We need compass binoculars for coastal skippers, rangers and search crews. They spot something and have to call in its bearing, and today they lose the target while they reach for a hand compass. Figure on 5,000 a year. The class they ask for is 7x35, so both numbers should be honest, with a field of at least 8 degrees. The bearing has to show while they look, good to 2 degrees, by day and at night, and taking one by day must not depend on a battery. They also want to judge how far off a mark of known height is.

These will live outdoors in rain and spray, from -15 to 50 °C, and must not fog inside. They should suit eyes 56 to 70 mm apart and correct each eye by 5 dioptres either way. Settings must stay put when the glasses hang or get passed around. People will force things: allow 6 N m where the eye spacing is set and 1 N m on an eyepiece's adjustment. Keep them under 140 mm long and 800 g without the case. One battery should give 8 hours of light in all, and the owner must be able to change it outdoors. Include a neck strap, and a carrying case with a shoulder strap.

Aim for a factory cost of about $150 with the case. We're a small optical instrument maker. We buy our glass ready ground, and only two people are trained on the alignment bench, so aligning a pair can't take more than half an hour.

# The design

## What the eyes and hands ask for

A 135 mm objective and a 19 mm eyepiece magnify 135 / 19 = 7.1 times. A field of 8 degrees needs a stop of 2 x 135 x tan 4° = 18.9 mm. I take 22 mm, which gives 9.3 degrees. One dioptre moves the eyepiece 19² / 1000 = 0.36 mm, so 5 dioptres need 1.8 mm; I allow 2.1 mm each way. The heavy loads come from hands at the ends of travel: 6 N m on the fold and 1 N m on an eyepiece.

## A 135 mm focal length in 140 mm

In a straight tube the image alone lies 135 mm behind the lens, and the eyepiece adds about 40 mm. That is too long before anything turns the image upright. Roof prisms would fold it in a slimmer body, but their roof edge must be ground to seconds of arc, and the cost aim rules that out. Two bought Porro prisms, 46 x 23 mm, do both jobs. Each shifts the beam 23 mm, at right angles to the other, so the eyepiece sits 32.5 mm from the objective's axis. The length is 121 mm, or 123 mm with an eyepiece fully out.

The prisms stand on both faces of a 2.5 mm moulded shelf. A rim locates them, and silicone binds their ground sides to two cheeks, which leaves the reflecting faces untouched. Four screws hold the shelf.

## A bearing in view without a battery

An electronic compass fails with its battery, so I use a magnetic card in oil. Prisms fill the body, and a compass on the hinge would have to send its image across a moving joint. The compass therefore sits in a drum fixed on top of the left half. A relay lens and a 4 mm prism put the card's ticks at the edge of the left field stop, against an index line on a glass reticle. Ticks alone would compare directions without naming one, so every tenth tick has a figure in tens of degrees: 18 stands for 180. The card is read at its rear edge, so each figure names the direction opposite to its own. The figures stand 2.3 mm apart and the prism shows 4 / 0.7 = 5.7 mm of the card, so a whole one is always in view. The reticle's 5 mil divisions also give range: height x 1,000 / mils.

Folding rolls the drum. The eyepiece is 39.3 mm from the hinge axis, so the roll is 10.5 degrees at 56 mm eye spacing and 15.5 at the 51 mm end. The card tilts 21 degrees before its rim meets the capsule. Its pivot lies straight ahead of the relay, so roll doesn't lift the part being read.

Iron near the magnets would spoil the bearing. The hinge pin and nut are brass, nearby screws are 316 stainless, and the pivot is spring-hard 316 wire with a hard-chromed point. The oil swells with heat, so the clear copolyester capsule has a thin roof and a corrugated floor that give.

## Light, and a battery the owner can reach

By day an opal dome lights the card. At night a rubber button closes a switch on the lamp board and lights a red LED, which shines through the capsule's clear side onto the card where it is read. The LED drops 1.85 V, so behind 300 ohms it draws (3 - 1.85) / 300 = 3.8 mA. A CR1220 holds 38 mAh; at 3.8 mA that is 10 hours. In the drum, its steel can would lie beside the magnets and the owner would have to break the drum's seal. It goes in a pod on the left body's rear wall, 60 mm from the magnets, under a coin-slotted cover with an O-ring. Two potted leads run to the lamp board.

## A fold that stays put

A 254 N disc spring presses two sliding faces at a mean radius of 7.6 mm. With dry friction of 0.18 that makes 2 x 254 x 0.0076 x 0.18 = 0.7 N m. A half weighing 330 g, about 50 mm out, needs 0.16 N m. The wings' edges meet about 12 mm from the axis and stop the fold, so 6 N m puts 500 N on them. The edges taper and touch first at their front ends, so the load is concentrated there.

## Focus without letting water in

Central focusing needs a moving bridge and long sliding seals on both sides. These users look far off and set each eye once, so each eyepiece focuses alone. It runs in a three-start thread of 6 mm lead, covering its travel in 252 degrees. A greased O-ring, squeezed by a tenth, seals it and holds the setting. A stop ring ends the travel both ways. Without friction, 1 N m would push with 2π x 1 / 0.006 = 1,050 N; over at least 118 mm² that is 9 MPa.

## Merging two images in half an hour

Tilting prisms would mean opening the body for every correction. Instead, each objective sits 0.25 mm off centre in its cell, and the cell 0.25 mm off centre in a ring. Turning both moves the lens anywhere within 0.5 mm, from the front, after the halves are hinged. A 1 mm washer and two 0.2 mm shims on each side of the cell move across to set focus in 0.2 mm steps. A scalloped ring clamps the stack and never touches the glass.

## Materials at 5,000 a year

The oval wall of one half is about 220 x 68 x 2.2 mm = 33 cm³: 40 g in polycarbonate, 89 g in aluminium. Polycarbonate saves about 100 g a pair and needs no paint, which suits the cost aim. Bodies, covers, shelves, drum and cap are injection moulded in it, with draft and with grip ribs along the pull. Hinge bores are reamed afterwards.

Lens cells, sleeves, lock rings and stop rings are turned in 6061 aluminium and black anodised; the eccentric rings, the hinge pin and nut, and the battery's bush and cover are brass. The dioptre ring is die-cast aluminium, so its three M2 set screws grip nearly 4 mm of metal thread. Case and straps are leather, cut with knife dies, then sewn or riveted, which avoids another large mould. Glass, jewel, magnets, switch, LED, resistor, seals, screws and buckles are bought.

## Order of assembly

Prisms go on their shelves, and the reticle and battery contacts into the left body; then come the shelves, panels, covers and eyepieces. The halves are joined on the pin. Next the objectives are focused, aligned, sealed and clamped. The drum and relay follow, then the capsule, filled at 20 °C, set to a known bearing and bonded. The lamp board and cap close the drum. Bodies and drum are purged with nitrogen and plugged; battery and straps come last.

## Check against the brief

**Optics.** Magnification is met at 7.1. The 35 mm aperture is missed: the objective is clear over 35 mm, but the shelf's 22.8 mm hole meets a 23.5 mm cone, which leaves 34 mm, and the prisms trim that to an estimated 33.5 mm. Before release the prisms and the shelf's holes must be enlarged until the full 35 mm passes, and body, mass and cost will grow. The model that follows still has the 23 mm prisms. The field is met at 9.3 degrees, except where the 4 mm compass prism covers part of the left field's edge; its rim is dim, at an estimated 8 % of full light at the stop.

**Bearing.** The card names a bearing, with a tick for every degree and a figure for every ten. The 2 degrees are to be tested; the estimated errors from friction, hinge spring, battery and pivot add up to about 1 degree. Roll adds to that: the ticks lie 1.5 mm below the pivot's tip, so at 56 mm eye spacing they shift 1.5 x tan 10.5° = 0.28 mm sideways. At 15 mm from the pivot that is 1.1 degrees, if the capsule was set with the drum level. Together that makes about 2.1 degrees, over the 2 allowed. Before release the ticks must be raised toward the height of the pivot's tip, and the card's free tilt and the relay's focus worked out again. Aiming 5 degrees up or down moves the ticks 1.3 mm toward or away from the relay, so sharpness needs testing too; if the ticks blur, the relay tube needs a narrower bore, which also dims them. Daylight reading needs no battery. At night the LED's 10 mcd, 8 mm away but only 4 mm above the card, put about 0.01 / 0.008² x 4 / 8 = 78 lux on it; if only a hundredth gets through, the card glows at 0.78 / π = 0.25 cd/m², about like a dimmed dial. How well it reads in the dark is to be tested; the button should take about 4 N at its middle, but 7 to 11 N under a flat finger.

**Range.** Met by the reticle's divisions.

**Fit and settings.** Eye spacing is met, 51 to 72 mm. Eye correction is met, 5.8 dioptres each way. The fold's hold is met by calculation at 0.7 N m; grease on its washers would halve that. The eyepieces' hold is to be tested.

**Forcing.** Polycarbonate yields at about 60 MPa, so 500 N needs at least 9 mm² of contact; the wings' edges must be redrawn to meet along their length. Both loads are to be tested, the fold on its plastic edges and the eyepiece on its set screws and on the sleeve's glue, which carries 1,050 / (π x 36 x 6) = 1.5 MPa.

**Weather.** Rain and fogging are to be tested. So is the temperature range: the card's free lift is estimated at 0.5 mm at -15 °C and 1.8 mm at 50 °C, within the jewel's 2.2 mm depth.

**Size and battery.** Length is met at 123 mm. Mass is estimated at 655 g with the 23 mm prisms; with the larger ones it must be worked out again and weighed against the 800 g. Battery life is 10 hours on paper, to be tested, since the cell's 38 mAh are rated at a far smaller current. If it gives under 8 hours, the pod must take a larger cell. The owner can change the cell with a coin.

**Carrying.** Strap and case are included. The case takes the glasses opened to about 67 mm; the fit is to be tested.

**Cost and labour.** Cost is not worked out: parts, labour and a share of the moulds at 5,000 a year must still be added up against the $150. Unpainted mouldings, bought Porro prisms and a sewn case serve it. The half hour on the bench is to be tested. The dioptre ring's outside has 1.5 degrees of draft, since under 1 is little for a die casting.

design.py (build123d, millimetres) builds the pieces and their assembly, and ends with product, the parts list, where each made piece names the folder of its shop programs. Its other words: bodies: what moves as one, the first standing still; joins: how the copies of a body hold; joints: a tree, each at 0 in the pose drawn; holds_by: the pair that keeps a setting, or hand, or load; lifted: off the floor for this move; stops: copies that meet at the end of a range; cables: drawn only; order: each copy with the way it comes from, and how far; show: about six seconds of the product at work; slings: cloth or cord fast to two bodies; limbs: a latch, tab or flap that bends as part of its piece; yearly: how many are made in a year; spec: the ratings, loads, sizes and flows of such a product. Part 1 of 2:

FILE: design.py
"""7x35 wide-angle Porro binoculars with a lit compass, their neck strap and their case."""
from functools import cache
from math import atan2, copysign, cos, degrees, radians, sin, sqrt, tan

from build123d import *


# A half: x outward from the hinge's axis, y back from the barrel's mouth, z up. The left half is the mirror image.
LEFT, RIGHT = -1, 1
WALL, DRAFT = 2.2, 0.7
LENS_X, LENS_Z = 65, -19.5
EYE_Z, PRISM = -22, 23  # each prism shifts the beam by its width
EYE_X = LENS_X - sqrt(2 * PRISM**2 - (LENS_Z - EYE_Z) ** 2)
OFFSET = degrees(atan2(LENS_Z - EYE_Z, LENS_X - EYE_X))
BEAMS = [Vector(LENS_X, LENS_Z), Vector(EYE_X, EYE_Z) + Vector(PRISM, 0).rotate(Axis.Z, OFFSET + 45), Vector(EYE_X, EYE_Z)]

# Ovals: y at the hinge, slant, x from and to, z from and to, and how far the crest leans toward the hinge
FACE = (15, 5, 9.3, 84, -45.3, 11.9, 0)
SEAM = (27, 4, 8.5, 89.5, -46.5, 12.5, 0)
SHOULDER = [(63, 0, 9.5, 80.3, -45.3, 9.5, 2.5), (71, 0, 10.1, 78.2, -44.7, 8.5, 2.5), (77, 0, 10.8, 76, -44, 7.5, 2), (81, 0, 12, 73, -42.8, 6, 1.5), (83, 0, 14, 69.5, -41, 3.5, 1)]
RIB_END, BACK = SHOULDER[0][0], SHOULDER[-1][0]
FULLNESS = 2.3  # the lower half of an oval is fuller than an ellipse
RIB, RIB_PITCH = [(-0.9, -0.15), (-0.35, 0.35), (0.35, 0.35), (0.9, -0.15)], 1.9
GRIP_FRONT, GRIP_REAR = (0.37, 0.85), (0.395, 0.83)  # the ribs' ends, as shares of the way round
GRAIN, GRAIN_H, GRAIN_ROWS = 1.7, 0.2, 7
SEAM_PLANE, FACE_PLANE = (Plane(Pos(0, y, 0) * Rot(0, 0, -slant) * Rot(90, 0, 0)) for y, slant, *_ in (SEAM, FACE))

# Wings and hinge
WING_END = 72
WING_FRONT = [(2.7, 12.3), (46, 12.3), (30, -10), (10.5, -22), (8.6, -12.4), (3.3, -12)]
WING_REAR = [(3.2, 11.7), (39, 8), (30, -10), (11.8, -21), (9.3, -11.8), (3.8, -11.5)]
POCKET_FRONT, POCKET_REAR = [(11.2, 9.8), (14.5, -1.5), (30.5, 9.8)], [(11.9, 8.8), (15, -0.1), (25.5, 7.3)]
PANEL_TOP, PANEL_END, PANEL_R, INLAY = 10.5, 32, 13.6, 1.2
PANEL_GATE_X, PANEL_GATE_W = 14.5, 2  # the panel is gated on its back, at the top edge
KNUCKLE_D, CHANNEL_D, GROOVE_OUT, GROOVE_IN, GROOVE_H = 21, 22.4, 17.8, 14.8, 2.5
CORE_H, SPOKES, SPOKE_T = 9.5, 8, 2  # pockets in a knuckle, and the ribs between them
PIN_D, PIN_HEAD, PIN_SEAT, WASHER = 10, 12, 30, 2
KNUCKLES = {RIGHT: (SEAM[0] - 1, 48), LEFT: (48 + WASHER, WING_END)}
DISC = 0.7  # fitted height of the disc spring, which is 1.15 when free
NUT_Y, NUT_D, NUT_H, NUT_THREAD, NUT_KEY = WING_END + WASHER + DISC, 20, 8.5, 8, 14  # M8 x 0.75
NUT_SPIGOT = 0.6  # centres the disc spring
PIN_SHANK, PIN_END = NUT_Y - 1.3 - PIN_SEAT, NUT_Y + NUT_H - PIN_SEAT
PIN_OUT = [(PIN_HEAD - 0.7, -1.5), (PIN_HEAD - 0.1, -1.2), (PIN_HEAD - 0.1, 0), (PIN_D - 0.05, 0), (PIN_D - 0.05, PIN_SHANK), (NUT_THREAD, PIN_SHANK), (NUT_THREAD, PIN_END - 0.5), (NUT_THREAD - 1, PIN_END)]
PIN_IN = [(9, -1.5), (8, -1), (8, 17), (5, 17.9), (5, PIN_END)]
PIN_RELIEF = (6.9, PIN_SHANK, PIN_SHANK + 1.5)
NUT_OUT = [(PIN_D, -NUT_SPIGOT), (PIN_D, 0), (NUT_D, 0), (NUT_D, NUT_H - 1), (NUT_D - 2, NUT_H)]
FOLD = (-37, 16)  # eye spacing 51 to 72

# Inside and behind a body
SHELF_Y, SHELF_T, APERTURE, PASSAGE = 55, 2.5, 21.4, 12
SEAT_PLAY, SEAT_T, SEAT_H, CHEEK_L, CHEEK_H = 0.05, 1.5, 2.5, 8, 7.5  # a prism's seat
POSTS, POST_D, PILOT_D, SHELF_HOLE = [(25, -4), (18.5, -28), (55, -36), (71, -5.5)], 4.8, 1.8, 2.4
FORK_ANGLE = 45  # the last post stands between prism and wall: there the shelf has an open fork, and no thin web to crack
FOCUS_Y, STOP_D = BACK - WALL, 22  # the field stop gives 9.3 degrees behind f 135
RETICLE_D, RETICLE_T, RETICLE_FLAT, VENT_AT = 25, 1.5, 11.8, 15.3
BOSS_D, BOSS_END = 40, 89
LUG_X, LUG_Z, LUG_T, LUG_END, SLOT_W, SLOT_L, SLOT_R = 56, -39.5, 3, 91, 4, 12, 0.8
SLOT_Y = LUG_END - LUG_T - SLOT_W / 2
PORT_Y, PORT_Z = 27, -21.5  # nitrogen port

# Front cover and objective
BARREL_D, BARREL_ROOT = 44.6, 48.3
RIM, PLATE_GAP, RECESS, CROWN_R = 1.4, 0.3, 1.5, 500
GATE_X, GATE_R, GATE_DEPTH = FACE[2] + RIM + PLATE_GAP, 2.5, 0.7  # the plate is gated on its back, and the vestige lies in a pocket of the cover
RING_THREAD, RING_Y, RING_H, CLEAR, SCALLOPS, PILOT = 41, 0.3, 5.7, 35, 26, (40.2, 4.2)  # M41 x 0.5
CELL_H, ECCENTRIC, SEAT_D, CELL_D, LENS_D, LIP, THREAD_END = 8.2, 0.25, 40.25, 38.15, 36, 1, 6.5  # the lens lies so deep that the clamp bears on the rings and clears the glass at any setting
# A washer and two shims lie on each side of the cell; moved across, they focus the image on the stop, 1.4 each way in steps of 0.2
LENS_WASHER, SHIM, SHIM_D, SHIM_BORE = 1, 0.2, SEAT_D - 0.25, CLEAR + 0.2
PACK = LENS_WASHER + 2 * SHIM
CELL_Y = RING_Y + RING_H + PACK
SEAT_Y = CELL_Y + CELL_H + PACK
BARREL_IN = [(RING_THREAD, 0), (RING_THREAD, THREAD_END + 1.5), (SEAT_D, THREAD_END + 1.5), (SEAT_D, SEAT_Y), (CLEAR, SEAT_Y), (CLEAR, SEAT_Y + 2)]
CELL_IN = [(LENS_D + 0.1, 0), (LENS_D + 0.1, CELL_H - LIP), (CLEAR, CELL_H - LIP), (CLEAR, CELL_H)]
KEY_W, KEY_H = 1.5, 1  # slots for the keys that turn the lens rings

# Eyepiece of f 19, as diameter and height from the cell's front
EYE_Y, TRAVEL, LOCK_THREAD, LAND_D, SLEEVE_D = 88, 2.1, 26, 30.45, 36  # M26 x 0.5
HELIX_D, HELIX_ROOT, HELIX_PLAY, HELIX_TIP, HELIX_ANGLE, LEAD, STARTS = 30, 28.6, 0.1, 0.85, 30, 6, 3  # stub trapezoidal focusing thread
FIELD_LENS = FOCUS_Y + 15 - EYE_Y
HELIX_END, LAND_AT, SEAL_AT, HUB_AT, CUP_AT, EYE_H, CUP_END = 8, 11.5, 13.8, 19.9, 24, 28, 33
SPACER_AT, SPACER_H, DOUBLET_SEAT, LOCK_H, LOCK_BORE = FIELD_LENS + 2.12, 6.83, FIELD_LENS + 18.9, 3.5, 23.4
EYE_GROOVES = [(28, HELIX_END, LAND_AT), (27.8, SEAL_AT - 1, SEAL_AT + 1), (28, CUP_AT, CUP_AT + 1.8)]  # the second squeezes its O-ring by a tenth
SEALANT = (25.9, 18.5, 20)  # groove for the bead of sealant round the eye lens
EYE_OUT = [(HELIX_D - 1.6, 0), (HELIX_D, 0.8), (HELIX_D, LAND_AT - 1), (LAND_D, LAND_AT - 1), (LAND_D, EYE_H - 0.3), (LAND_D - 0.6, EYE_H)]
EYE_IN = [(LOCK_THREAD, 0), (LOCK_THREAD, FIELD_LENS + 0.4), (25.1, FIELD_LENS + 0.4), (25.1, DOUBLET_SEAT), (23, DOUBLET_SEAT), (23, EYE_H - 0.5), (24, EYE_H)]
SPACER_D = 25
STOP_RING_D, STOP_RING_T, STOP_RING_END = 32.5, EYE_Y - TRAVEL - BACK, 4  # its flange ends the travel, on the rear wall and in the sleeve
STOP_RING_RELIEF = (25.2, 0, 1.5)
SLEEVE_H, SLEEVE_STEP, SLEEVE_THREADED = 22.5, STOP_RING_T + 2 * TRAVEL, 14
SLEEVE_IN = [(STOP_RING_D + 0.5, 0), (STOP_RING_D + 0.5, SLEEVE_STEP), (HELIX_ROOT + HELIX_PLAY, SLEEVE_STEP), (HELIX_ROOT + HELIX_PLAY, SLEEVE_THREADED),
             (LAND_D + 0.05, SLEEVE_THREADED), (LAND_D + 0.05, SLEEVE_H - 0.8), (LAND_D + 0.7, SLEEVE_H)]
DIOPTRE_D, DIOPTRE_AT, GRIP_AT, FLUTES, GRUB_AT, DIOPTRE = 40.2, 5.5, 9.5, 30, 22, 22  # the last in degrees
RING_SCREWS = (90, 210, 330)  # loosened to set zero dioptres

# Compass, from the middle of the drum's underside
DRUM_AT = Vector(-25, 60.5, 15.3)
DRUM_D, DRUM_H, DRUM_WALL, CAP_D, CAP_H, CAP_TOP = 59.4, 17.8, 1.7, 62, 4.4, 19.8
DOME_AT, DOME_R, GRUB_ANGLE, GRUB_Z = Vector(-2, 19), 7.3, -30, 5
READ_AT = Vector(-EYE_X - DRUM_AT.X, FOCUS_Y - 4.3 - DRUM_AT.Y)  # the card is read above the eyepiece's axis
FEET, FOOT_BOSS, FOOT_SEAT = [Vector(-3, -16), Vector(-3, 2)], 7, -1.2
FOOT_AT, FOOT_W, FOOT_L, FOOT_WALL = Vector(-2, -6), 28, 29, 1.4
CAP_KEY = (3, 1)  # width and depth of the notch in the drum's rim
CAPSULE_AT, CAPSULE_D, CAPSULE_H, FILL_Z = READ_AT - (0, 15), 39.3, 14.8, 6  # straight ahead of the relay, so that the scale is seen level
CAPSULE_PLAY, CAPSULE_LUGS = 0.4, (0, 100, 260)  # it is slid sideways to a known bearing, then bonded
SKIN, BELLY = 1.1, 0.6  # floor and roof, and room for the floor to give
GLAND_D, GLAND_FROM, GLAND_TO, SPIGOT_D, SPIGOT_H = 37, 1, 3, 34.7, 3.6  # for an O-ring 34 x 1.5
CARD_D, CARD_Z, CARD_T, HUB_D, HUB_BORE, PIVOT_D, PIVOT_Z, TIP_Z, TIP_R = 32, 7.4, 0.5, 6, 4.4, 2, 1.6, 8.9, 0.1  # from the capsule's underside
JEWEL_D, JEWEL_H, VEE, VEE_ANGLE, LIFT = 3.5, 3, 2.2, 70, 1.2  # the card can lift 0.35 at -20 C and 2.05 at 60 C, less than the vee's depth
CARD_BORE, JEWEL_Z = HUB_D + 0.1, TIP_Z - VEE
MAGNET_X, MAGNET_Y = 4.5, -0.5  # set to the south, the magnets balance the dip of the earth's field
TICK_R, TICK_W, TICKS = CARD_D / 2 - 0.2, 0.15, [(a, 1.9 if a % 10 == 0 else 1.6 if a % 5 == 0 else 1) for a in range(360)]
FIGURE_R, DIGIT_W, DIGIT_GAP = 12.65, 0.7, 0.2  # the figures' feet, inside the ticks
# A digit's strokes, as x, y, width and height from its lower left corner, and the strokes of each digit from 0 to 9
STROKES = {"a": (0.18, 0.95, 0.34, 0.15), "b": (0.55, 0.565, 0.15, 0.535), "c": (0.55, 0, 0.15, 0.535), "d": (0.18, 0, 0.34, 0.15),
           "e": (0, 0, 0.15, 0.535), "f": (0, 0.565, 0.15, 0.535), "g": (0.18, 0.475, 0.34, 0.15)}
DIGITS = ["abcdef", "bc", "abdeg", "abcdg", "bcfg", "acdfg", "acdefg", "abc", "abcdefg", "abcdfg"]
HUB = [(HUB_D, 6.2), (HUB_D, CARD_Z + CARD_T), (8, CARD_Z + CARD_T), (8, 8.6), (4.6, JEWEL_Z + JEWEL_H)]
PIVOT = [(PIVOT_D - 0.4, PIVOT_Z), (PIVOT_D - 0.1, PIVOT_Z + 0.3), (PIVOT_D - 0.1, 4), (2 * TIP_R, TIP_Z - TIP_R)]
BOARD_Z, BOARD_T, BOARD_D, BOARD_BAY, BOARD_HOLE = 12.3, 0.8, 55, CAPSULE_D + 2, 2.4  # a crescent beside the capsule
BOARD_SCREWS, BOARD_ENDS, SWITCH_AT = [Vector(19, -7.5), Vector(18, 12)], (-70, 115), Vector(20.5, 2.5)  # the ends in degrees
LED_AT, RESISTOR_AT = Vector(-6, 22.8), Vector(19, -14)  # the LED shines forward, through the capsule's side, to where the card is read
RELAY_D, RELAY_TOP, RELAY_END, RELAY_SEAT, RELAY_PRISM = 7.6, DRUM_WALL - 0.1, -26.8, -17.6, 4  # images the ticks at 0.7 of their size on the reticle
COLLAR_D, COLLAR_FLAT, COLLAR_Z, LEDGE = 10, 4, RELAY_TOP - 1, 0.8  # the collar sets the tube's depth and aim, the ledge squares its prism
RELAY_OUT = [(5.2, RELAY_END - LEDGE), (5.2, RELAY_SEAT - 2.2), (RELAY_D, RELAY_SEAT - 2.2), (RELAY_D, COLLAR_Z), (COLLAR_D, COLLAR_Z), (COLLAR_D, RELAY_TOP)]
RELAY_IN = [(3.5, RELAY_END - LEDGE), (3.5, RELAY_SEAT - 1), (5, RELAY_SEAT - 1), (5, RELAY_SEAT), (6.1, RELAY_SEAT), (6.1, RELAY_TOP)]

# Pod for a CR1220 (IEC 60086) on the left body's rear wall, 60 mm from the card's magnets; heights from that wall
COIN_D, COIN_H, SPRING_D, SPRING_WIRE, SPRING_H, SPRING_FREE = 12.5, 2, 6, 0.4, 3, 6
POD_D, BUSH_D, BUSH_AT, BUSH_H, POD_THREAD, POD_PITCH, POD_THREADED = 21.5, 17.5, SPRING_H + COIN_H, 5.5, 14, 0.75, 3
POD_IN = [(SPRING_D + 0.2, 0), (SPRING_D + 0.3, 1.5), (SPRING_D + 2.6, 1.5), (SPRING_D + 2.7, 0), (COIN_D + 0.5, 0), (COIN_D + 0.6, BUSH_AT), (BUSH_D + 0.1, BUSH_AT), (BUSH_D + 0.25, BUSH_AT + BUSH_H)]
BUSH_IN = [(POD_THREAD, 0), (POD_THREAD, POD_THREADED + 0.5), (14.6, POD_THREADED + 0.5), (14.6, BUSH_H - 0.6), (15.2, BUSH_H)]
COVER_GLAND, CELL_COVER_H, COIN_SLOT = 12.2, BUSH_H + 2.2, (2, 1.2)  # for an O-ring 12 x 1.5; the slot's width and depth
CELL_COVER = [(POD_THREAD - 1.2, 0), (POD_THREAD, 0.6), (POD_THREAD, POD_THREADED), (COVER_GLAND, POD_THREADED), (COVER_GLAND, BUSH_H), (BUSH_D, BUSH_H), (BUSH_D, CELL_COVER_H - 0.4), (BUSH_D - 0.8, CELL_COVER_H)]
# Two leads run from the pod through the body and the drum's foot to the board
LEAD_D, LEAD_HOLE, BODY_PASS, DRUM_PASS, PADS_AT, PAD_PITCH = 1, 1.3, Vector(-10.5, 4), Vector(7.5, -15), Vector(11, -17.5), 3.6
DRUM_PASS_D = 3  # drilled where the drum is gated, so that no vestige is left
PLUS_AT, MINUS_AT = Vector(8 - LENS_X, BACK + BUSH_AT, LENS_Z), Vector(2.4 - LENS_X, BACK, LENS_Z)  # soldered under the bush and to the spring's last coil

# Straps, as they lie: straight lengths, and between them bends as angle, radius and skew
STRAP_W, STRAP_T, LAP, PUNCH = 10, 1, 1.02, 3
TAIL, LUG_TAIL, RIVET_AT, TUCK, TUCK_R, LUG_EYE, RING_EYE = 5, 10, 3, 45, 2, 2.7, 1.8
STUD_HEAD, STUD_GRIP, SLIT, SLIT_W = 7, 2.4, 5, 0.1  # a button stud, and the knife cut that opens its holes for the head
NECK_TAB = [14, (-58, 7, 39), 3, (-148, 4, 18), 8, (64, 11, 58), 54]
NECK = [44, (-28, 2.5, 0), 5, (40, 2.5, 0), 157, (32, 33, 56), 20, (175, 22, -1), 178, (-31, 61, -43), 97, (74, 22, -55), 50, (143, 12, 37), 14, (-38, 18, -47), 17]
SHORT = [14, (-26, 9, 27), 8, (108, 6, -30), 9, (115, 7, 36), 18]
SHOULDER_STRAP = [44, (-28, 2.5, 0), 5, (40, 2.5, 0), 57, (73, 21, -19), 29, (-190, 11, 4), 6, (25, 24, -34), 132, (-37, 59, 50), 7, (-131, 14, 35), 10, (91, 16, 54),
                  120, (-88, 62, 5), 9, (-189, 9, -45), 7, (-348, 19, -11), 3, (55, 26, -2), 42]
BUCKLE_HOLES = [(0, 20), (1, 2.1), (2, 19), (2, 44)]  # which straight, and how far along it
NECK_HOLES = [*BUCKLE_HOLES, (2, 69), (2, 94)]
RING_L, RING_W, WIRE, RING_OFF, RING_AT = 12, 14, 2, 2.3, 84

# Case, from the middle of its lower front edge; the binoculars go in eyepieces first
CASE_W, CASE_H, CASE_DEPTH, HIDE, LEAN = 168, 127.5, 94, 2, 6
FOLD_R, LID_R, FLAP, FLAP_W, FLANGE, SNAP_Z, SNAP_GAP = 4, 9, 45, 188.5, 4, 83, 3.6
WALL_H, FLOOR_L = CASE_H - HIDE - FOLD_R - LID_R, CASE_DEPTH - HIDE - 2 * FOLD_R
WRAP = [WALL_H, (90, FOLD_R, 0), FLOOR_L, (90, FOLD_R, 0), WALL_H]
LID_TAB = 15  # sewn to the back of the case
LID = [LID_TAB, (90, LID_R, 0), CASE_DEPTH + HIDE + SNAP_GAP - 2 * LID_R, (90, LID_R, 0), FLAP]
LID_W = CASE_W + 2 * (WALL_H + FOLD_R - HIDE / 2) * tan(radians(LEAN)) + 0.5
WRAP_WIDTHS, LID_WIDTHS = [LID_W, *[CASE_W + 1] * 2, LID_W], [FLAP_W, LID_W, LID_W, FLAP_W]
SNAP_AT = CASE_H - HIDE / 2 - LID_R - SNAP_Z
WRAP_HOLES, LID_HOLES = [(0, SNAP_AT)], [(2, SNAP_AT)]
GUSSET_W, GUSSET_H, GUSSET_FOOT = FLOOR_L - 2 * HIDE, 121, (FOLD_R + HIDE / 2) * tan(radians(45 - LEAN / 2))
FLANGE_FROM, FLANGE_TO = 8, 113
STITCH, STITCHES, STITCH_IN, YARN = 4, 25, 6, 1

SPREAD, PITCH, HINGE_Z = 3, 1.8, 45.06
UP, DOWN = (Align.CENTER, Align.CENTER, Align.MIN), (Align.CENTER, Align.CENTER, Align.MAX)


def along(x, y, z):
    """Lays a round piece's axis rearward, parallel to the hinge."""
    return Pos(x, y, z) * Rot(-90, 0, 0)


def radial(r, z, angle=90):
    """Points a screw's head outward."""
    return Rot(0, 0, angle) * Pos(r, 0, z) * Rot(0, 90, 0)


def handed(shape, side):
    return shape if side == RIGHT else shape.mirror(Plane.YZ)


def spaced(first, last, gaps):
    return [first + (last - first) * k / gaps for k in range(gaps + 1)]


def turned(outside, inside=None):
    """A round piece from (diameter, height) corners, both lists from the same end."""
    inside = inside or [(0, outside[0][1]), (0, outside[-1][1])]
    with BuildPart() as piece:
        with BuildSketch(Plane.XZ):
            Polygon(*[(d / 2, z) for d, z in dict.fromkeys(outside + inside[::-1])], align=None)
        revolve(axis=Axis.Z)
    return piece.part


def ring(outer, inner, height, z=0):
    return turned([(outer, z), (outer, z + height)], [(inner, z), (inner, z + height)])


def taper(d, z0, z1):
    """A boss or core pin that is d across at z0 and narrows toward z1 by the draft."""
    return turned([(d, z0), (d - 2 * abs(z1 - z0) * tan(radians(DRAFT)), z1)])


def flatted(d, flat, z0, z1):
    """A disc that is keyed by a flat on its +y side."""
    return turned([(d, z0), (d, z1)]).split(Plane.XZ.offset(-flat))


def wedge(r, first, last):
    """Corners of a triangle that spans these angles from the origin."""
    return [(0, 0), *[Vector(r, 0).rotate(Axis.Z, a) for a in (first, last)]]


def oval(row, inset=0):
    y, slant, x0, x1, z0, z1, lean = row
    points = []
    for angle in range(150, 510, 15):
        c, s = cos(radians(angle)), sin(radians(angle))
        n, height = (2, z1 - LENS_Z) if s > 0 else (FULLNESS, LENS_Z - z0)
        r = (abs(c) ** n + abs(s) ** n) ** (-1 / n)
        x = (x0 + x1) / 2 + ((x1 - x0) / 2 - inset) * r * c - lean * max(s, 0) ** 2
        points.append((x, y - x * tan(radians(slant)), LENS_Z + (height - inset) * r * s))
    return Face(Wire([Edge.make_spline(points, periodic=True, parameters=list(range(len(points) + 1)))]))


def row_at(share):
    """The oval at a share of the way from the seam to the shoulder."""
    return [a + share * (b - a) for a, b in zip(SEAM, SHOULDER[0])]

def hull(inset=0):
    """The body's smooth form; with an inset, the room inside it."""
    rows = [(RIB_END + (y - RIB_END) * (1 - inset / (BACK - RIB_END)), *rest) for y, *rest in SHOULDER]
    with BuildPart() as solid:
        loft([oval(SEAM, inset), oval(rows[0], inset)])
        loft([oval(row, inset) for row in rows])
    return solid.part


def on_seam(x, z):
    return Vector(x, SEAM[0] - x * tan(radians(SEAM[1])), z)


def wing_loft(front, rear, y, corner=0):
    faces = [Face(Wire.make_polygon([on_seam(*p) for p in front])), Face(Wire.make_polygon([(x, y, z) for x, z in rear]))]
    return Solid.make_loft([(f.fillet_2d(corner, f.vertices()) if corner else f).outer_wire() for f in faces])


@cache
def form():
    return hull() + wing_loft(WING_FRONT, WING_REAR, WING_END)


def rib(start, end, outward):
    """A grip rib; it begins in front of the seam, which trims it."""
    way = (end - start).normalized()
    across = way.cross(outward).normalized()
    corners = [start - way + across * u + across.cross(way) * v for u, v in RIB]
    return Solid.extrude(Face(Wire.make_polygon(corners)), end - start + way * 0.7)


def pebble(point, normal, k):
    """One cell of the leather grain."""
    plane = Plane(point - normal * GRAIN_H, z_dir=normal)
    corners = [plane.from_local_coords(Vector(0.45 * GRAIN, 0).rotate(Axis.Z, 47 * k + 72 * i)) for i in range(5)]
    return Solid.extrude(Face(Wire.make_polygon(corners)), normal * 2 * GRAIN_H)

def panel_outline(gap):
    with BuildSketch(SEAM_PLANE) as outline:
        Polygon((8, PANEL_TOP - gap), (13, -3), (PANEL_END - gap, -3), (PANEL_END - gap, PANEL_TOP - gap), align=None)
        Circle(PANEL_R + gap, mode=Mode.SUBTRACT)
        with Locations(((SEAM[2] + SEAM[3]) / 2, LENS_Z)):
            Ellipse((SEAM[3] - SEAM[2]) / 2 - 0.5 + gap, SEAM[5] - LENS_Z - 0.5 + gap, mode=Mode.SUBTRACT)
    return outline.sketch.faces().sort_by(SortBy.AREA)[-1]


def port(side):
    """The mouth of the nitrogen port, z outward."""
    point, normal = handed(form(), side).find_intersection_points(Axis((side * 2 * LENS_X, PORT_Y, PORT_Z), (-side, 0, 0)))[0]
    return Plane(point, z_dir=normal).location


@cache
def shell():
    """What both bodies share."""
    with BuildPart() as room:
        add([hull(WALL), along(29.7, 0, -16.4) * taper(36, SEAM[0] - 5, WING_END - WALL)])  # the second keeps the wall thin at the hinge
        add([along(x, 0, z) * taper(POST_D, BACK, SHELF_Y) for x, z in POSTS], mode=Mode.SUBTRACT)
        with BuildSketch(Plane.XZ.offset(3 - PORT_Y)), Locations((SEAM[3] - 2.5, PORT_Z)):  # pad behind the port
            RectangleRounded(8, 4.4, 1)
        extrude(amount=-24, taper=-DRAFT, mode=Mode.SUBTRACT)
    with BuildPart() as body:
        add(form())
        add(along(EYE_X, 0, EYE_Z) * turned([(BOSS_D + 0.6, BACK - 10), (BOSS_D, BOSS_END)]))
        with BuildSketch(Plane.XZ.offset(-RIB_END - 1)):
            with Locations((LUG_X, LUG_Z)):  # strap lug
                RectangleRounded(SLOT_L + 6.5, LUG_T + 0.6, 1.2)
            with Locations((EYE_X, EYE_Z + BOSS_D / 2)):  # index of the dioptre scale
                Rectangle(2, 2)
        extrude(amount=RIB_END + 1 - LUG_END, taper=DRAFT)
        with BuildSketch(Plane.XY.offset(LUG_Z)), Locations((LUG_X, SLOT_Y)):
            RectangleRounded(SLOT_L, SLOT_W, SLOT_R)
        extrude(amount=LUG_T, both=True, mode=Mode.SUBTRACT)
        add(room.part, mode=Mode.SUBTRACT)
        add([along(EYE_X, FOCUS_Y, EYE_Z) * turned([(STOP_D, 0), (STOP_D + 0.3, 0.8), (STOP_D + 3, WALL), (SLEEVE_D + 0.2, WALL), (SLEEVE_D + 0.4, LUG_END - FOCUS_Y)]),
             *[along(x, 0, z) * taper(PILOT_D + 0.1, SHELF_Y, SHELF_Y + 8) for x, z in POSTS],
             wing_loft(POCKET_FRONT, POCKET_REAR, WING_END - WALL, 1), along(13.9, 0, -3.2) * taper(2.5, WING_END + 4, WING_END - 10)], mode=Mode.SUBTRACT)  # cores in the wing
        extrude(panel_outline(0), INLAY, dir=(0, 1, 0), mode=Mode.SUBTRACT)
        with BuildSketch(SEAM_PLANE), Locations((PANEL_GATE_X, PANEL_TOP)):  # notch for the vestige of the panel's gate
            Rectangle(PANEL_GATE_W + 1, 2, align=(Align.CENTER, Align.MAX))
        extrude(amount=INLAY + GATE_DEPTH, dir=(0, 1, 0), mode=Mode.SUBTRACT)
        front, rear = oval(SEAM).edge(), oval(SHOULDER[0]).edge()
        count = round((GRIP_FRONT[1] - GRIP_FRONT[0]) * front.length / RIB_PITCH)
        add([rib(front @ a, rear @ b, Vector(0, 1, 0).cross(front % a)) for a, b in zip(spaced(*GRIP_FRONT, count), spaced(*GRIP_REAR, count))])
        add(grain())
    return body.part


def grain():
    """The grained band behind the ribs; its cells rise toward the rear so that they leave the mould."""
    face = hull().faces().filter_by(GeomType.BSPLINE).sort_by(Axis.Y)[-1]
    cells = []
    for row in range(GRAIN_ROWS):
        for u in spaced(GRIP_REAR[0] + row % 2 * 0.004, GRIP_REAR[1] + row % 2 * 0.004, 49):
            point, normal = face.position_at(u, 0.03 + 0.075 * row), face.normal_at(u, 0.03 + 0.075 * row)
            if abs(point.Z - LUG_Z) > LUG_T:
                plane = Plane(point, x_dir=(normal.Z, 0, -normal.X), z_dir=(normal.X, 0.03, normal.Z))
                tip = 0.3 * sin(len(cells) ** 2)
                outline = [(-0.65, -0.3), (0.65, -0.3), (0.55, 0.7 + tip / 2), (tip, 1.1), (-0.55, 0.7 - tip / 2)]
                cells.append(Solid.extrude(Face(Wire.make_polygon([plane.from_local_coords(p) for p in outline])), plane.z_dir * -0.8))
    return cells


def channel(side):
    """Room for the other body's knuckle."""
    y0, y1 = KNUCKLES[side]
    return taper(CHANNEL_D, WING_END, y1) if side == RIGHT else taper(CHANNEL_D, SEAM[0] - 1, y0)


def knuckle_cores(side):
    """What hollows a knuckle out, from the front and from the rear. Ribs of its whole length tie the pin's sleeve to the wing."""
    y0, y1 = KNUCKLES[side]
    with BuildSketch() as ribs, PolarLocations(GROOVE_OUT / 2, SPOKES):
        Rectangle(6, SPOKE_T)
    with BuildSketch() as root:
        Polygon(*wedge(CHANNEL_D, -360 / SPOKES, 360 / SPOKES), align=None)
        Circle(CHANNEL_D / 2 - 0.4, mode=Mode.INTERSECT)
    with BuildPart() as pockets:
        with BuildSketch():
            Circle(GROOVE_OUT / 2 - 0.1)
            Circle(GROOVE_IN / 2 + 0.1, mode=Mode.SUBTRACT)
            add([ribs.sketch, root.sketch], mode=Mode.SUBTRACT)
        extrude(amount=CORE_H, taper=DRAFT)
    with BuildPart() as relief:  # at the root, open toward the other knuckle
        with BuildSketch():
            add(root.sketch)
            Circle(GROOVE_IN / 2 + 0.1, mode=Mode.SUBTRACT)
            add(ribs.sketch, mode=Mode.SUBTRACT)
        extrude(amount=y1 - y0 - GROOVE_H - 1.2, taper=DRAFT)
    with BuildPart() as groove:  # round the pin's head, leaving two ribs
        add(ring(GROOVE_OUT, GROOVE_IN, GROOVE_H))
        Box(1, KNUCKLE_D, GROOVE_H, align=UP, mode=Mode.SUBTRACT)
    inner = pockets.part + relief.part
    front, rear = (pockets.part + groove.part, inner) if side == RIGHT else (inner, pockets.part)
    return along(0, y0, 0) * front, Pos(0, y1, 0) * Rot(90, 0, 0) * rear


def left_fittings():
    """The cell's pod and the reticle's seat."""
    with BuildPart() as pod:
        add(along(LENS_X, BACK, LENS_Z) * turned([(POD_D + 0.5, -12), (POD_D, BUSH_AT + BUSH_H)], [(0, -12), (0, 0), *POD_IN]))
        add(hull(WALL / 2), mode=Mode.SUBTRACT)
    with BuildPart() as seat:
        Cylinder(RETICLE_D / 2 + 1.4, RETICLE_T - 0.3, align=DOWN)
        add(flatted(RETICLE_D + 0.1, RETICLE_FLAT + 0.05, -RETICLE_T, 0), mode=Mode.SUBTRACT)
    return [pod.part, along(EYE_X, FOCUS_Y, EYE_Z) * seat.part]


@cache
def body_moulding(side):
    """A body before it is drilled, built as a right-hand one."""
    y0, y1 = KNUCKLES[side]
    ribs, ((x0, z0), (x1, z1)) = [], WING_REAR[:2]
    for k in range(3, 19):  # on the wing; they stop short of the drum's foot
        a = on_seam(WING_FRONT[0][0] + k * RIB_PITCH, WING_FRONT[0][1])
        b = Vector(a.X, WING_END, z0 + (z1 - z0) * (a.X - x0) / (x1 - x0))
        end = DRUM_AT.Y + FOOT_AT.Y - FOOT_L / 2 - 1 if side == LEFT and a.X > -DRUM_AT.X - FOOT_AT.X - FOOT_W / 2 - 1 else RIB_END
        ribs.append(rib(a, a + (b - a) * ((end - a.Y) / (b.Y - a.Y)), Vector(0, 0, 1)))
    with BuildPart() as body:
        add(shell())
        add(along(0, 0, 0) * channel(side), mode=Mode.SUBTRACT)
        add([along(0, 0, 0) * taper(KNUCKLE_D, y0, y1), *ribs, *(left_fittings() if side == LEFT else [])])
        bore = [(PIN_HEAD + 0.2, y0), (PIN_HEAD + 0.1, PIN_SEAT), (PIN_D - 0.3, PIN_SEAT)] if side == RIGHT else [(PIN_D - 0.3, y0)]
        add([*knuckle_cores(side), along(0, 0, 0) * turned([*bore, (PIN_D - 0.8, y1)])], mode=Mode.SUBTRACT)
        split(bisect_by=SEAM_PLANE, keep=Keep.BOTTOM)
    return body.part


# Drilled in the left body: from above for the relay, the leads and the drum's screws; from behind for the leads, and to vent the room behind the reticle
COMPASS_HOLES = [*[(Pos(DRUM_AT + p), d, depth) for p, d, depth in ((READ_AT, RELAY_D + 0.1, 18), (BODY_PASS, 2.5 * LEAD_D, 12), *[(foot, PILOT_D, 12) for foot in FEET])],
                 (along(*MINUS_AT), LEAD_HOLE, 4), (along(*PLUS_AT), LEAD_HOLE, 9), (along(-EYE_X - VENT_AT, BACK, EYE_Z), LEAD_HOLE, 4)]


def make_body(side):
    holes = [along(0, 0, 0) * turned([(PIN_D, y) for y in KNUCKLES[side]]), port(side) * turned([(2, -7), (2, -1), (5.2, 0.6)])]
    if side == LEFT:
        holes += [place * turned([(d, -depth), (d, 0)]) for place, d, depth in COMPASS_HOLES]
    with BuildPart() as body:
        add(handed(body_moulding(side), side))
        add(holes, mode=Mode.SUBTRACT)
    return body.part


def make_panel():
    outline = panel_outline(0.1)
    grid = [SEAM_PLANE.from_local_coords((GRAIN * (i + j % 2 / 2), GRAIN * 0.87 * j + 0.5)) for i in range(5, 19) for j in range(7)]
    inside = [p for p in grid if outline.is_inside(p) and outline.outer_wire().distance_to(p) > GRAIN / 2]
    with BuildPart() as panel:
        extrude(outline, INLAY, dir=(0, 1, 0))
        add([pebble(p, SEAM_PLANE.z_dir, k) for k, p in enumerate(inside)])
    return panel.part


def crescent(gap):
    """The plate's outline in the cover's face."""
    tips = Plane((LENS_X - 3.5 - gap, 0, LENS_Z), z_dir=(-5, 0, 1))
    return (oval(FACE, RIM + gap) - along(LENS_X, 0, LENS_Z) * Solid.make_cylinder(BARREL_D / 2 + 1.2 + gap, 30)).split(tips).face()


def make_cover(bore=BARREL_IN):
    floor = (FACE[0] + RECESS + 1.8, *FACE[1:])
    with BuildPart() as barrel:
        add(turned([(BARREL_D, 0), (BARREL_ROOT, 22), (BARREL_ROOT - 6, 22.1)]))
        fillet(barrel.edges().group_by(Axis.Z)[0], 1)
    with BuildPart() as room:
        loft([oval(floor, WALL + 1.2), oval(SEAM, WALL + 1.3)])
        extrude(oval(SEAM, WALL + 1.3), 3, dir=(0, 1, 0))
        add(along(LENS_X, 0, LENS_Z) * taper(BARREL_D + 0.4, 0, SEAT_Y + 1.6), mode=Mode.SUBTRACT)
    with BuildPart() as cover:
        loft([oval(FACE), oval(SEAM)])
        fillet(cover.faces().sort_by(Axis.Y)[0].edges(), 0.6)
        extrude(crescent(0), RECESS, dir=(0, 1, 0), mode=Mode.SUBTRACT)
        extrude(crescent(0) & along(GATE_X, 0, LENS_Z) * Solid.make_cylinder(GATE_R, SEAM[0]), RECESS + GATE_DEPTH, dir=(0, 1, 0), mode=Mode.SUBTRACT)
        add(along(LENS_X, 0, LENS_Z) * barrel.part)
        split(bisect_by=SEAM_PLANE, keep=Keep.TOP)
        loft([oval(SEAM, WALL + 0.1), oval(row_at(0.06), WALL + 0.1)])  # spigot
        add(room.part, mode=Mode.SUBTRACT)
        add(along(LENS_X, 0, LENS_Z) * turned(bore), mode=Mode.SUBTRACT)
    return cover.part


def make_plate():
    with BuildPart() as plate:
        extrude(crescent(PLATE_GAP).translate((0, RECESS, 0)), 2 * RECESS, dir=(0, -1, 0))
        with Locations(FACE_PLANE.from_local_coords((40, -17, 0.7 - CROWN_R))):
            Sphere(CROWN_R, mode=Mode.INTERSECT)
    return plate.part


def make_scalloped_ring():
    with BuildPart() as piece:
        add(turned([(RING_THREAD, 0), (RING_THREAD, PILOT[1]), PILOT, (PILOT[0], RING_H)], [(CLEAR, 0), (CLEAR, RING_H)]))
        with BuildSketch():
            Circle(17.8)
            with PolarLocations(16.8, SCALLOPS):
                Circle(2.45)
        extrude(amount=RING_H - 1, taper=DRAFT, mode=Mode.SUBTRACT)
    return piece.part


def make_lens_washer(thickness):
    return ring(SHIM_D, SHIM_BORE, thickness)


def slotted_ring(outer, inside, offset=0):
    """A lens ring with two key slots; its bore may lie off centre."""
    with BuildPart() as piece:
        Cylinder(outer / 2, inside[-1][1], align=UP)
        add(Pos(0, offset) * turned(inside), mode=Mode.SUBTRACT)
        Box(outer, KEY_W, KEY_H, align=UP, mode=Mode.SUBTRACT)
    return piece.part


def make_eccentric_ring():
    return slotted_ring(SEAT_D - 0.05, [(CELL_D, 0), (CELL_D, CELL_H)], ECCENTRIC)


def make_objective_cell():
    return slotted_ring(CELL_D - 0.05, CELL_IN, -ECCENTRIC)


def make_lock_ring():
    return slotted_ring(LOCK_THREAD, [(LOCK_BORE, 0), (LOCK_BORE, LOCK_H)])


def make_stop_ring():
    d, z0, z1 = STOP_RING_RELIEF
    with BuildPart() as piece:
        add(Pos(0, 0, -STOP_RING_T) * slotted_ring(STOP_RING_D, [(LOCK_BORE, 0), (LOCK_BORE, STOP_RING_T)]))
        add(turned([(d, z0), (d, z1), (LOCK_THREAD, z1), (LOCK_THREAD, STOP_RING_END)], [(LOCK_BORE, z0), (LOCK_BORE, STOP_RING_END)]))
    return piece.part


def make_reticle():
    """The line at the top of its etched face is the compass's index."""
    return flatted(RETICLE_D, RETICLE_FLAT, -RETICLE_T, 0) - Pos(0, RELAY_PRISM / 2 - STOP_D / 2) * Box(0.05, RELAY_PRISM, 0.05, align=DOWN)


def prism_seats(side):
    """The faces of the shelf on which the rear and the front prism stand."""
    a, b, c = (Vector(side * p.X, p.Y) for p in BEAMS)
    return Plane((a + b) / 2, x_dir=b - a, z_dir=(0, 0, -1)), Plane((b + c) / 2 + (0, 0, SHELF_T), x_dir=c - b)


def make_shelf():
    """As seen from the front: x outward, y up, z forward. A rim locates each prism all round, and silicone binds its sides to two cheeks."""
    outline = (0, 0, *row_at((SHELF_Y - PORT_Y + 6) / (RIB_END - PORT_Y + 6))[2:])
    width = PRISM + 2 * SEAT_PLAY
    with BuildPart() as seats:
        for seat in prism_seats(RIGHT):
            with BuildSketch(seat):
                SlotOverall(PRISM + width + 2 * SEAT_T, width + 2 * SEAT_T)
                SlotOverall(PRISM + width, width, mode=Mode.SUBTRACT)
                with Locations(tuple(seat.to_local_coords(Vector(POSTS[-1])))[:2]):  # room for a post
                    Rectangle(POST_D + 0.6, 8, mode=Mode.SUBTRACT)
            extrude(amount=SEAT_H, taper=DRAFT)
            with BuildSketch(seat.offset(SEAT_H)), GridLocations(0, width + SEAT_T, 1, 2):
                Rectangle(CHEEK_L, SEAT_T - 0.1)
            extrude(amount=CHEEK_H, taper=DRAFT)
        with BuildSketch(), Locations(BEAMS[1]):  # room for the body's wall
            Polygon(*wedge(PRISM, 40, 130), align=None)
        extrude(amount=SHELF_T + SEAT_H, both=True, mode=Mode.SUBTRACT)
    with BuildPart() as shelf:
        extrude(Plane.XZ.to_local_coords(oval(outline, WALL + 0.4)), SHELF_T, dir=(0, 0, 1))
        add(seats.part)
        with Locations(*prism_seats(RIGHT)):
            Box(PRISM + 4, PASSAGE, SHELF_T + SEAT_H, align=DOWN, mode=Mode.SUBTRACT)
        with Locations(BEAMS[0]):  # wider than the other two, for the objective's cone of light
            Cone(PRISM / 2 - 0.1, PRISM / 2 + 0.3, SHELF_T, align=UP, mode=Mode.SUBTRACT)
        with Locations(*BEAMS[1:]):
            Cone(APERTURE / 2, APERTURE / 2 + 0.05, SHELF_T, align=UP, mode=Mode.SUBTRACT)
        with Locations(*POSTS):
            Cylinder(SHELF_HOLE / 2, SHELF_T, align=UP, mode=Mode.SUBTRACT)
        with Locations(Location(POSTS[-1], FORK_ANGLE)):
            Box(POST_D, SHELF_HOLE, SHELF_T, align=(Align.MIN, Align.CENTER, Align.MIN), mode=Mode.SUBTRACT)
    return shelf.part


def make_hinge_pin():
    d, z0, z1 = PIN_RELIEF
    return turned(PIN_OUT, PIN_IN) - ring(PIN_D, d, z1 - z0, z0)


def make_hinge_nut():
    with BuildPart() as nut:
        add(turned(NUT_OUT, [(NUT_THREAD, -NUT_SPIGOT), (NUT_THREAD, NUT_H)]))
        with Locations((NUT_KEY / 2, 0, NUT_H), (-NUT_KEY / 2, 0, NUT_H)):
            Hole(1, 2.5)
        with Locations(radial(NUT_D / 2, NUT_H / 2)):
            Hole(1, NUT_D / 2)
    return nut.part


def helicoid(root, mouth, start, end):
    """The grooves of the focusing thread between two heights, one turn each."""
    flank = HELIX_TIP / 2 + abs(mouth - root) / 2 * tan(radians(HELIX_ANGLE / 2))
    with BuildPart() as groove:
        with BuildSketch(Plane.XZ):
            Polygon((root / 2, -HELIX_TIP / 2), (mouth / 2, -flank), (mouth / 2, flank), (root / 2, HELIX_TIP / 2), align=None)
        sweep(path=Edge.make_helix(LEAD, LEAD, root / 2), is_frenet=True)
    return [Pos(0, 0, z) * groove.part for z in range(start - LEAD, end + 1, LEAD // STARTS)]

def make_sleeve():
    with BuildPart() as sleeve:
        add(turned([(SLEEVE_D, 0), (SLEEVE_D, SLEEVE_H)], SLEEVE_IN))
        add(helicoid(HELIX_D + HELIX_PLAY, HELIX_ROOT - 0.5, LEAD, SLEEVE_THREADED), mode=Mode.SUBTRACT)
    return sleeve.part

def make_eyepiece_cell():
    with BuildPart() as cell:
        add(turned([*EYE_OUT[:2], (HELIX_D, HELIX_END)]))
        add(helicoid(HELIX_ROOT, HELIX_D + 0.5, 0, HELIX_END), mode=Mode.SUBTRACT)
        add(turned([(HELIX_D, HELIX_END), *EYE_OUT[2:]]))
        add([turned(EYE_IN), turned([(SEALANT[0], z) for z in SEALANT[1:]])], mode=Mode.SUBTRACT)
        add([ring(SLEEVE_D, d, z1 - z0, z0) for d, z0, z1 in EYE_GROOVES], mode=Mode.SUBTRACT)
    return cell.part


def make_spacer():
    return ring(SPACER_D, LOCK_BORE, SPACER_H)


def make_dioptre_ring(drilled=True):
    with BuildPart() as piece:
        add(turned([(DIOPTRE_D - 0.22, DIOPTRE_AT), (DIOPTRE_D, GRIP_AT), (DIOPTRE_D - 0.55, HUB_AT), (38.9, HUB_AT + 0.5), (38.7, CUP_AT)],
                   [(SLEEVE_D + 1.4, DIOPTRE_AT), (SLEEVE_D + 0.7, HUB_AT), (LAND_D + 0.55, HUB_AT), (LAND_D + 0.25, CUP_AT)]))
        fillet(piece.edges().filter_by(GeomType.CIRCLE).filter_by_position(Axis.Z, HUB_AT, HUB_AT).sort_by(SortBy.RADIUS)[1], 0.5)  # under the hub
        with BuildSketch(Plane.XY.offset(GRIP_AT)), PolarLocations(DIOPTRE_D / 2 - 0.35, FLUTES):
            Circle(1)
        extrude(amount=HUB_AT - GRIP_AT - 1, taper=1.5)  # a die casting needs more draft than the mouldings
        with Locations((0, 0, DIOPTRE_AT)), PolarLocations(DIOPTRE_D / 2, 11, -90 - 5 * DIOPTRE, 11 * DIOPTRE):  # a tick for each dioptre
            Box(0.7, 0.5, 3, align=UP, mode=Mode.SUBTRACT)
        if drilled:
            with Locations(*[radial(DIOPTRE_D / 2, GRUB_AT, a) for a in RING_SCREWS]):
                Hole(1, 6)
    return piece.part


def make_eyecup():
    bead, z0, z1 = EYE_GROOVES[-1]
    with BuildPart() as cup:
        add(turned([(34.5, z0), (34, CUP_END)], [(bead, z0), (bead, z1), (LAND_D + 0.05, z1), (LAND_D + 0.25, CUP_END)]))
        fillet(cup.edges().group_by(Axis.Z)[-1], 0.7)
    return cup.part


def make_drum(drilled=True):
    inner = DRUM_D - 2 * DRUM_WALL
    with BuildPart() as foot:  # bedded on the left body
        with BuildSketch():
            with Locations(FOOT_AT):
                RectangleRounded(FOOT_W, FOOT_L, 4)
        extrude(amount=-13, taper=DRAFT)
        with BuildSketch(), Locations(FOOT_AT):
            RectangleRounded(FOOT_W - 2 * FOOT_WALL, FOOT_L - 2 * FOOT_WALL, 4 - FOOT_WALL)
        extrude(amount=-13, taper=-DRAFT, mode=Mode.SUBTRACT)
        add([Pos(p) * taper(d, 0, -13) for p, d in ((READ_AT, RELAY_D + 4.4), *[(p, FOOT_BOSS) for p in FEET])])
        add(Pos(-DRUM_AT) * handed(form(), LEFT), mode=Mode.SUBTRACT)
    with BuildPart() as drum:
        add(turned([(DRUM_D - 0.5, 0), (DRUM_D, DRUM_H)], [(0, 0), (0, DRUM_WALL), (inner - 0.4, DRUM_WALL), (inner, DRUM_H)]))
        add([foot.part, *[Pos(p) * taper(4.6, DRUM_WALL, BOARD_Z) for p in BOARD_SCREWS]])
        with BuildSketch(Plane.XY.offset(DRUM_WALL)), PolarLocations(inner / 2 - 1, 1, GRUB_ANGLE):  # pad behind the purge plug
            Rectangle(3, 4)
        extrude(amount=GRUB_Z + 1, taper=DRAFT)
        with BuildSketch(Plane(CAPSULE_AT + (0, 0, DRUM_WALL))):  # lugs round the capsule
            with Locations(*[Rot(0, 0, a) * Pos(CAPSULE_D / 2 + CAPSULE_PLAY + 0.6, 0) for a in CAPSULE_LUGS]):
                Rectangle(1.2, 5)
        extrude(amount=3, taper=DRAFT)
        add([Pos(p) * taper(PILOT_D + 0.1, BOARD_Z, BOARD_Z - 7) for p in BOARD_SCREWS], mode=Mode.SUBTRACT)
        add([Pos(p) * turned([(2.6, -12), (2.3, FOOT_SEAT), (4.5, FOOT_SEAT), (4.6, DRUM_WALL)]) for p in FEET], mode=Mode.SUBTRACT)
        add([Pos(READ_AT) * taper(RELAY_D + 0.4, -12, COLLAR_Z), collar_seat(), cap_key(0.05)], mode=Mode.SUBTRACT)
        if drilled:
            with Locations(radial(DRUM_D / 2, GRUB_Z, GRUB_ANGLE)):
                Hole(1, 5)
            with Locations(DRUM_PASS + (0, 0, DRUM_WALL)):
                Hole(DRUM_PASS_D / 2, DRUM_WALL)
    return drum.part


def collar_seat():
    return Pos(READ_AT) * flatted(COLLAR_D + 0.1, COLLAR_FLAT + 0.05, COLLAR_Z, DRUM_WALL)


def cap_key(play=0):
    """A lug of the cap in a notch of the drum's rim: the cap seats one way only."""
    with BuildPart() as lug, Locations((-DRUM_D / 2 + DRUM_WALL / 2 - 0.3, 0, DRUM_H)):
        Box(DRUM_WALL + 1, CAP_KEY[0] + 2 * play, CAP_KEY[1] + 2 * play, align=DOWN)
    return lug.part


def make_cap():
    with BuildPart() as cap:
        add(turned([(CAP_D, CAP_TOP - CAP_H), (CAP_D - 0.1, CAP_TOP)], [(DRUM_D + 0.45, CAP_TOP - CAP_H), (DRUM_D + 0.4, DRUM_H), (0, DRUM_H), (0, CAP_TOP)]))
        fillet(cap.edges().group_by(Axis.Z)[-1], 0.6)
        add(cap_key())
        with Locations(DOME_AT + (0, 0, CAP_TOP)):
            Hole(DOME_R + 0.1, CAP_TOP - DRUM_H)
        with Locations(SWITCH_AT + (0, 0, CAP_TOP)):
            Hole(4, CAP_TOP - DRUM_H)
    return cap.part


def make_dome():
    """The opal window that lights the card, from the cap's underside."""
    neck = CAP_TOP - DRUM_H - 1
    with BuildPart() as dome:
        add([ring(2 * DOME_R + 2, 2 * DOME_R - 2.4, 1, -1), ring(2 * DOME_R, 2 * DOME_R - 2.4, neck)])
        with Locations((0, 0, neck)):
            Sphere(DOME_R, arc_size1=0, align=UP)
            Sphere(DOME_R - 1.2, arc_size1=0, align=UP, mode=Mode.SUBTRACT)
    return dome.part


def make_button():
    """A rubber boot over the lamp's switch, from the cap's underside."""
    with BuildPart() as boot:
        add(turned([(11, -1), (11, 0), (8, 0), (8, 2.9)], [(6, -1), (5.9, 1.6), (0, 1.6), (0, 2.9)]))
        fillet(boot.edges().group_by(Axis.Z)[-1], 0.8)
    return boot.part


def make_board():
    with BuildPart() as board:
        with BuildSketch() as outline:
            Circle(BOARD_D / 2)
            with Locations(CAPSULE_AT):
                Circle(BOARD_BAY / 2, mode=Mode.SUBTRACT)
            Polygon((0, 0), *[Vector(2 * BOARD_D, 0).rotate(Axis.Z, a) for a in spaced(*BOARD_ENDS, 2)], align=None, mode=Mode.INTERSECT)
            fillet(outline.vertices(), 1)
            with Locations(*BOARD_SCREWS):
                Circle(BOARD_HOLE / 2, mode=Mode.SUBTRACT)
        extrude(amount=BOARD_T)
    return board.part


def make_capsule_cup(drilled=True):
    """Filled with isoparaffin oil and plugged at 20 C. The peg in its roof keeps the pivot's tip in the jewel; as the oil cools, it nears the jewel by 0.02 a degree."""
    roof, keeper = CAPSULE_H - SKIN, HUB[-1][1] + LIFT
    with BuildPart() as cup:
        add(turned([(CAPSULE_D, 0), (CAPSULE_D - 0.3, CAPSULE_H)],
                   [(GLAND_D + 0.5, 0), (GLAND_D + 0.05, 0.6), (GLAND_D, GLAND_TO), (SPIGOT_D + 0.25, GLAND_TO), (SPIGOT_D, roof), (2.4, roof), (1.2, keeper), (0, keeper), (0, CAPSULE_H)]))
        if drilled:
            with Locations(radial(CAPSULE_D / 2, FILL_Z)):
                Hole(1, 3)
    return cup.part


def make_capsule_base():
    """Its corrugated floor gives as the oil expands; the card is read through the flat outer part."""
    wave = [(d, BELLY + k % 2 * 0.5) for k, d in enumerate((24, 20, 16, 12, 8))]
    rim = [(GLAND_D - 0.2, 0), (GLAND_D - 0.2, GLAND_FROM), (SPIGOT_D, GLAND_FROM), (SPIGOT_D - 0.06, SPIGOT_H), (SPIGOT_D - 2.1, SPIGOT_H), (SPIGOT_D - 2.2, BELLY + SKIN)]
    boss = [(4.5, BELLY + SKIN), (4.4, PIVOT[2][1]), (PIVOT_D, PIVOT[2][1]), (PIVOT_D, PIVOT_Z), (0, PIVOT_Z)]
    with BuildPart() as base:
        add(turned([*rim, *[(d, z + SKIN) for d, z in wave], *boss], [(SPIGOT_D - 1, 0), (SPIGOT_D - 2, BELLY), *wave, (0, BELLY)]))
        split(bisect_by=Plane.YZ.offset(GLAND_D / 2 - 0.3), keep=Keep.BOTTOM)  # flat for the gate
    return base.part


def make_pivot():
    with BuildPart() as pivot:
        add(turned(PIVOT))
        with Locations((0, 0, TIP_Z - TIP_R)):
            Sphere(TIP_R, arc_size1=0, align=UP)
    return pivot.part


def make_hub():
    return turned(HUB, [(HUB_BORE, HUB[0][1]), (HUB_BORE, JEWEL_Z - 0.3 * (HUB_BORE - JEWEL_D)), (JEWEL_D, JEWEL_Z), (JEWEL_D, HUB[-1][1])])


def card_figures():
    """Cuts for the figures, in tens of degrees. The relay shows the card as if from above, heads outward.
    The card's north is on +y; it is read at the rear, so a figure names the direction opposite to its own."""
    cuts = []
    for a in range(0, 360, 10):
        for k, digit in enumerate(f"{(270 - a) % 360 // 10:02}"):
            corner = Rot(0, 0, a - 90) * Pos((k - 1) * DIGIT_W + (k - 0.5) * DIGIT_GAP, FIGURE_R)
            cuts += [corner * Pos(x, y) * Solid.make_box(w, h, 0.3) for x, y, w, h in [STROKES[s] for s in DIGITS[int(digit)]]]
    return cuts


def make_card():
    """The ticks and figures are on its underside, toward the relay; their black filling is left off."""
    with BuildPart() as card:
        add(ring(CARD_D, CARD_BORE, CARD_T))
        add([*[Rot(0, 0, a) * Pos(TICK_R - length, -TICK_W / 2) * Solid.make_box(length, TICK_W, 0.3) for a, length in TICKS], *card_figures()], mode=Mode.SUBTRACT)
    return card.part


def make_relay_tube():
    with BuildPart() as tube:
        add(turned(RELAY_OUT, RELAY_IN))
        split(bisect_by=Plane.XZ.offset(-COLLAR_FLAT))
        with Locations((0, RELAY_PRISM / 2, RELAY_END)):
            Box(RELAY_D, 2 * RELAY_PRISM, LEDGE, align=DOWN, mode=Mode.SUBTRACT)
    return tube.part


def make_cell_bush():
    """The plus terminal, by way of the cover. The cell lies below it in plastic, so one that is put in reversed is not shorted."""
    return turned([(BUSH_D, 0), (BUSH_D, BUSH_H)], BUSH_IN)


def make_cell_cover():
    with BuildPart() as cover:
        add(turned(CELL_COVER))
        with Locations((0, 0, CELL_COVER_H)):
            Box(BUSH_D, *COIN_SLOT, align=DOWN, mode=Mode.SUBTRACT)
    return cover.part


def make_cell_spring():
    return ring(SPRING_D, SPRING_D - 2 * SPRING_WIRE, SPRING_H)


# Leather


def curl(angle, radius, skew):
    """From the start of a bend to its end."""
    r = copysign(radius, angle)
    return Rot(0, 0, -skew) * Pos(0, r * radians(angle) * tan(radians(skew)), r) * Rot(0, -angle, 0) * Pos(0, 0, -r) * Rot(0, 0, skew)


def stations(path):
    """Where each straight length begins."""
    places = [Pos()]
    for length, bend in zip(path[::2], path[1::2]):
        places.append(places[-1] * Pos(length, 0) * curl(*bend))
    return places


def bent(place, bend, width, thickness):
    angle, radius, skew = bend
    section = Rot(0, 0, -skew) * (Plane.YZ * Face.make_rect(width / cos(radians(skew)), thickness))
    if not skew:
        return place * Solid.revolve(section, abs(angle), Axis((0, 0, copysign(radius, angle)), (0, -angle, 0)))
    return place * Solid.make_loft([(curl(a, radius, skew) * section).outer_wire() for a in spaced(0, angle, 4 + abs(angle) // 15)])
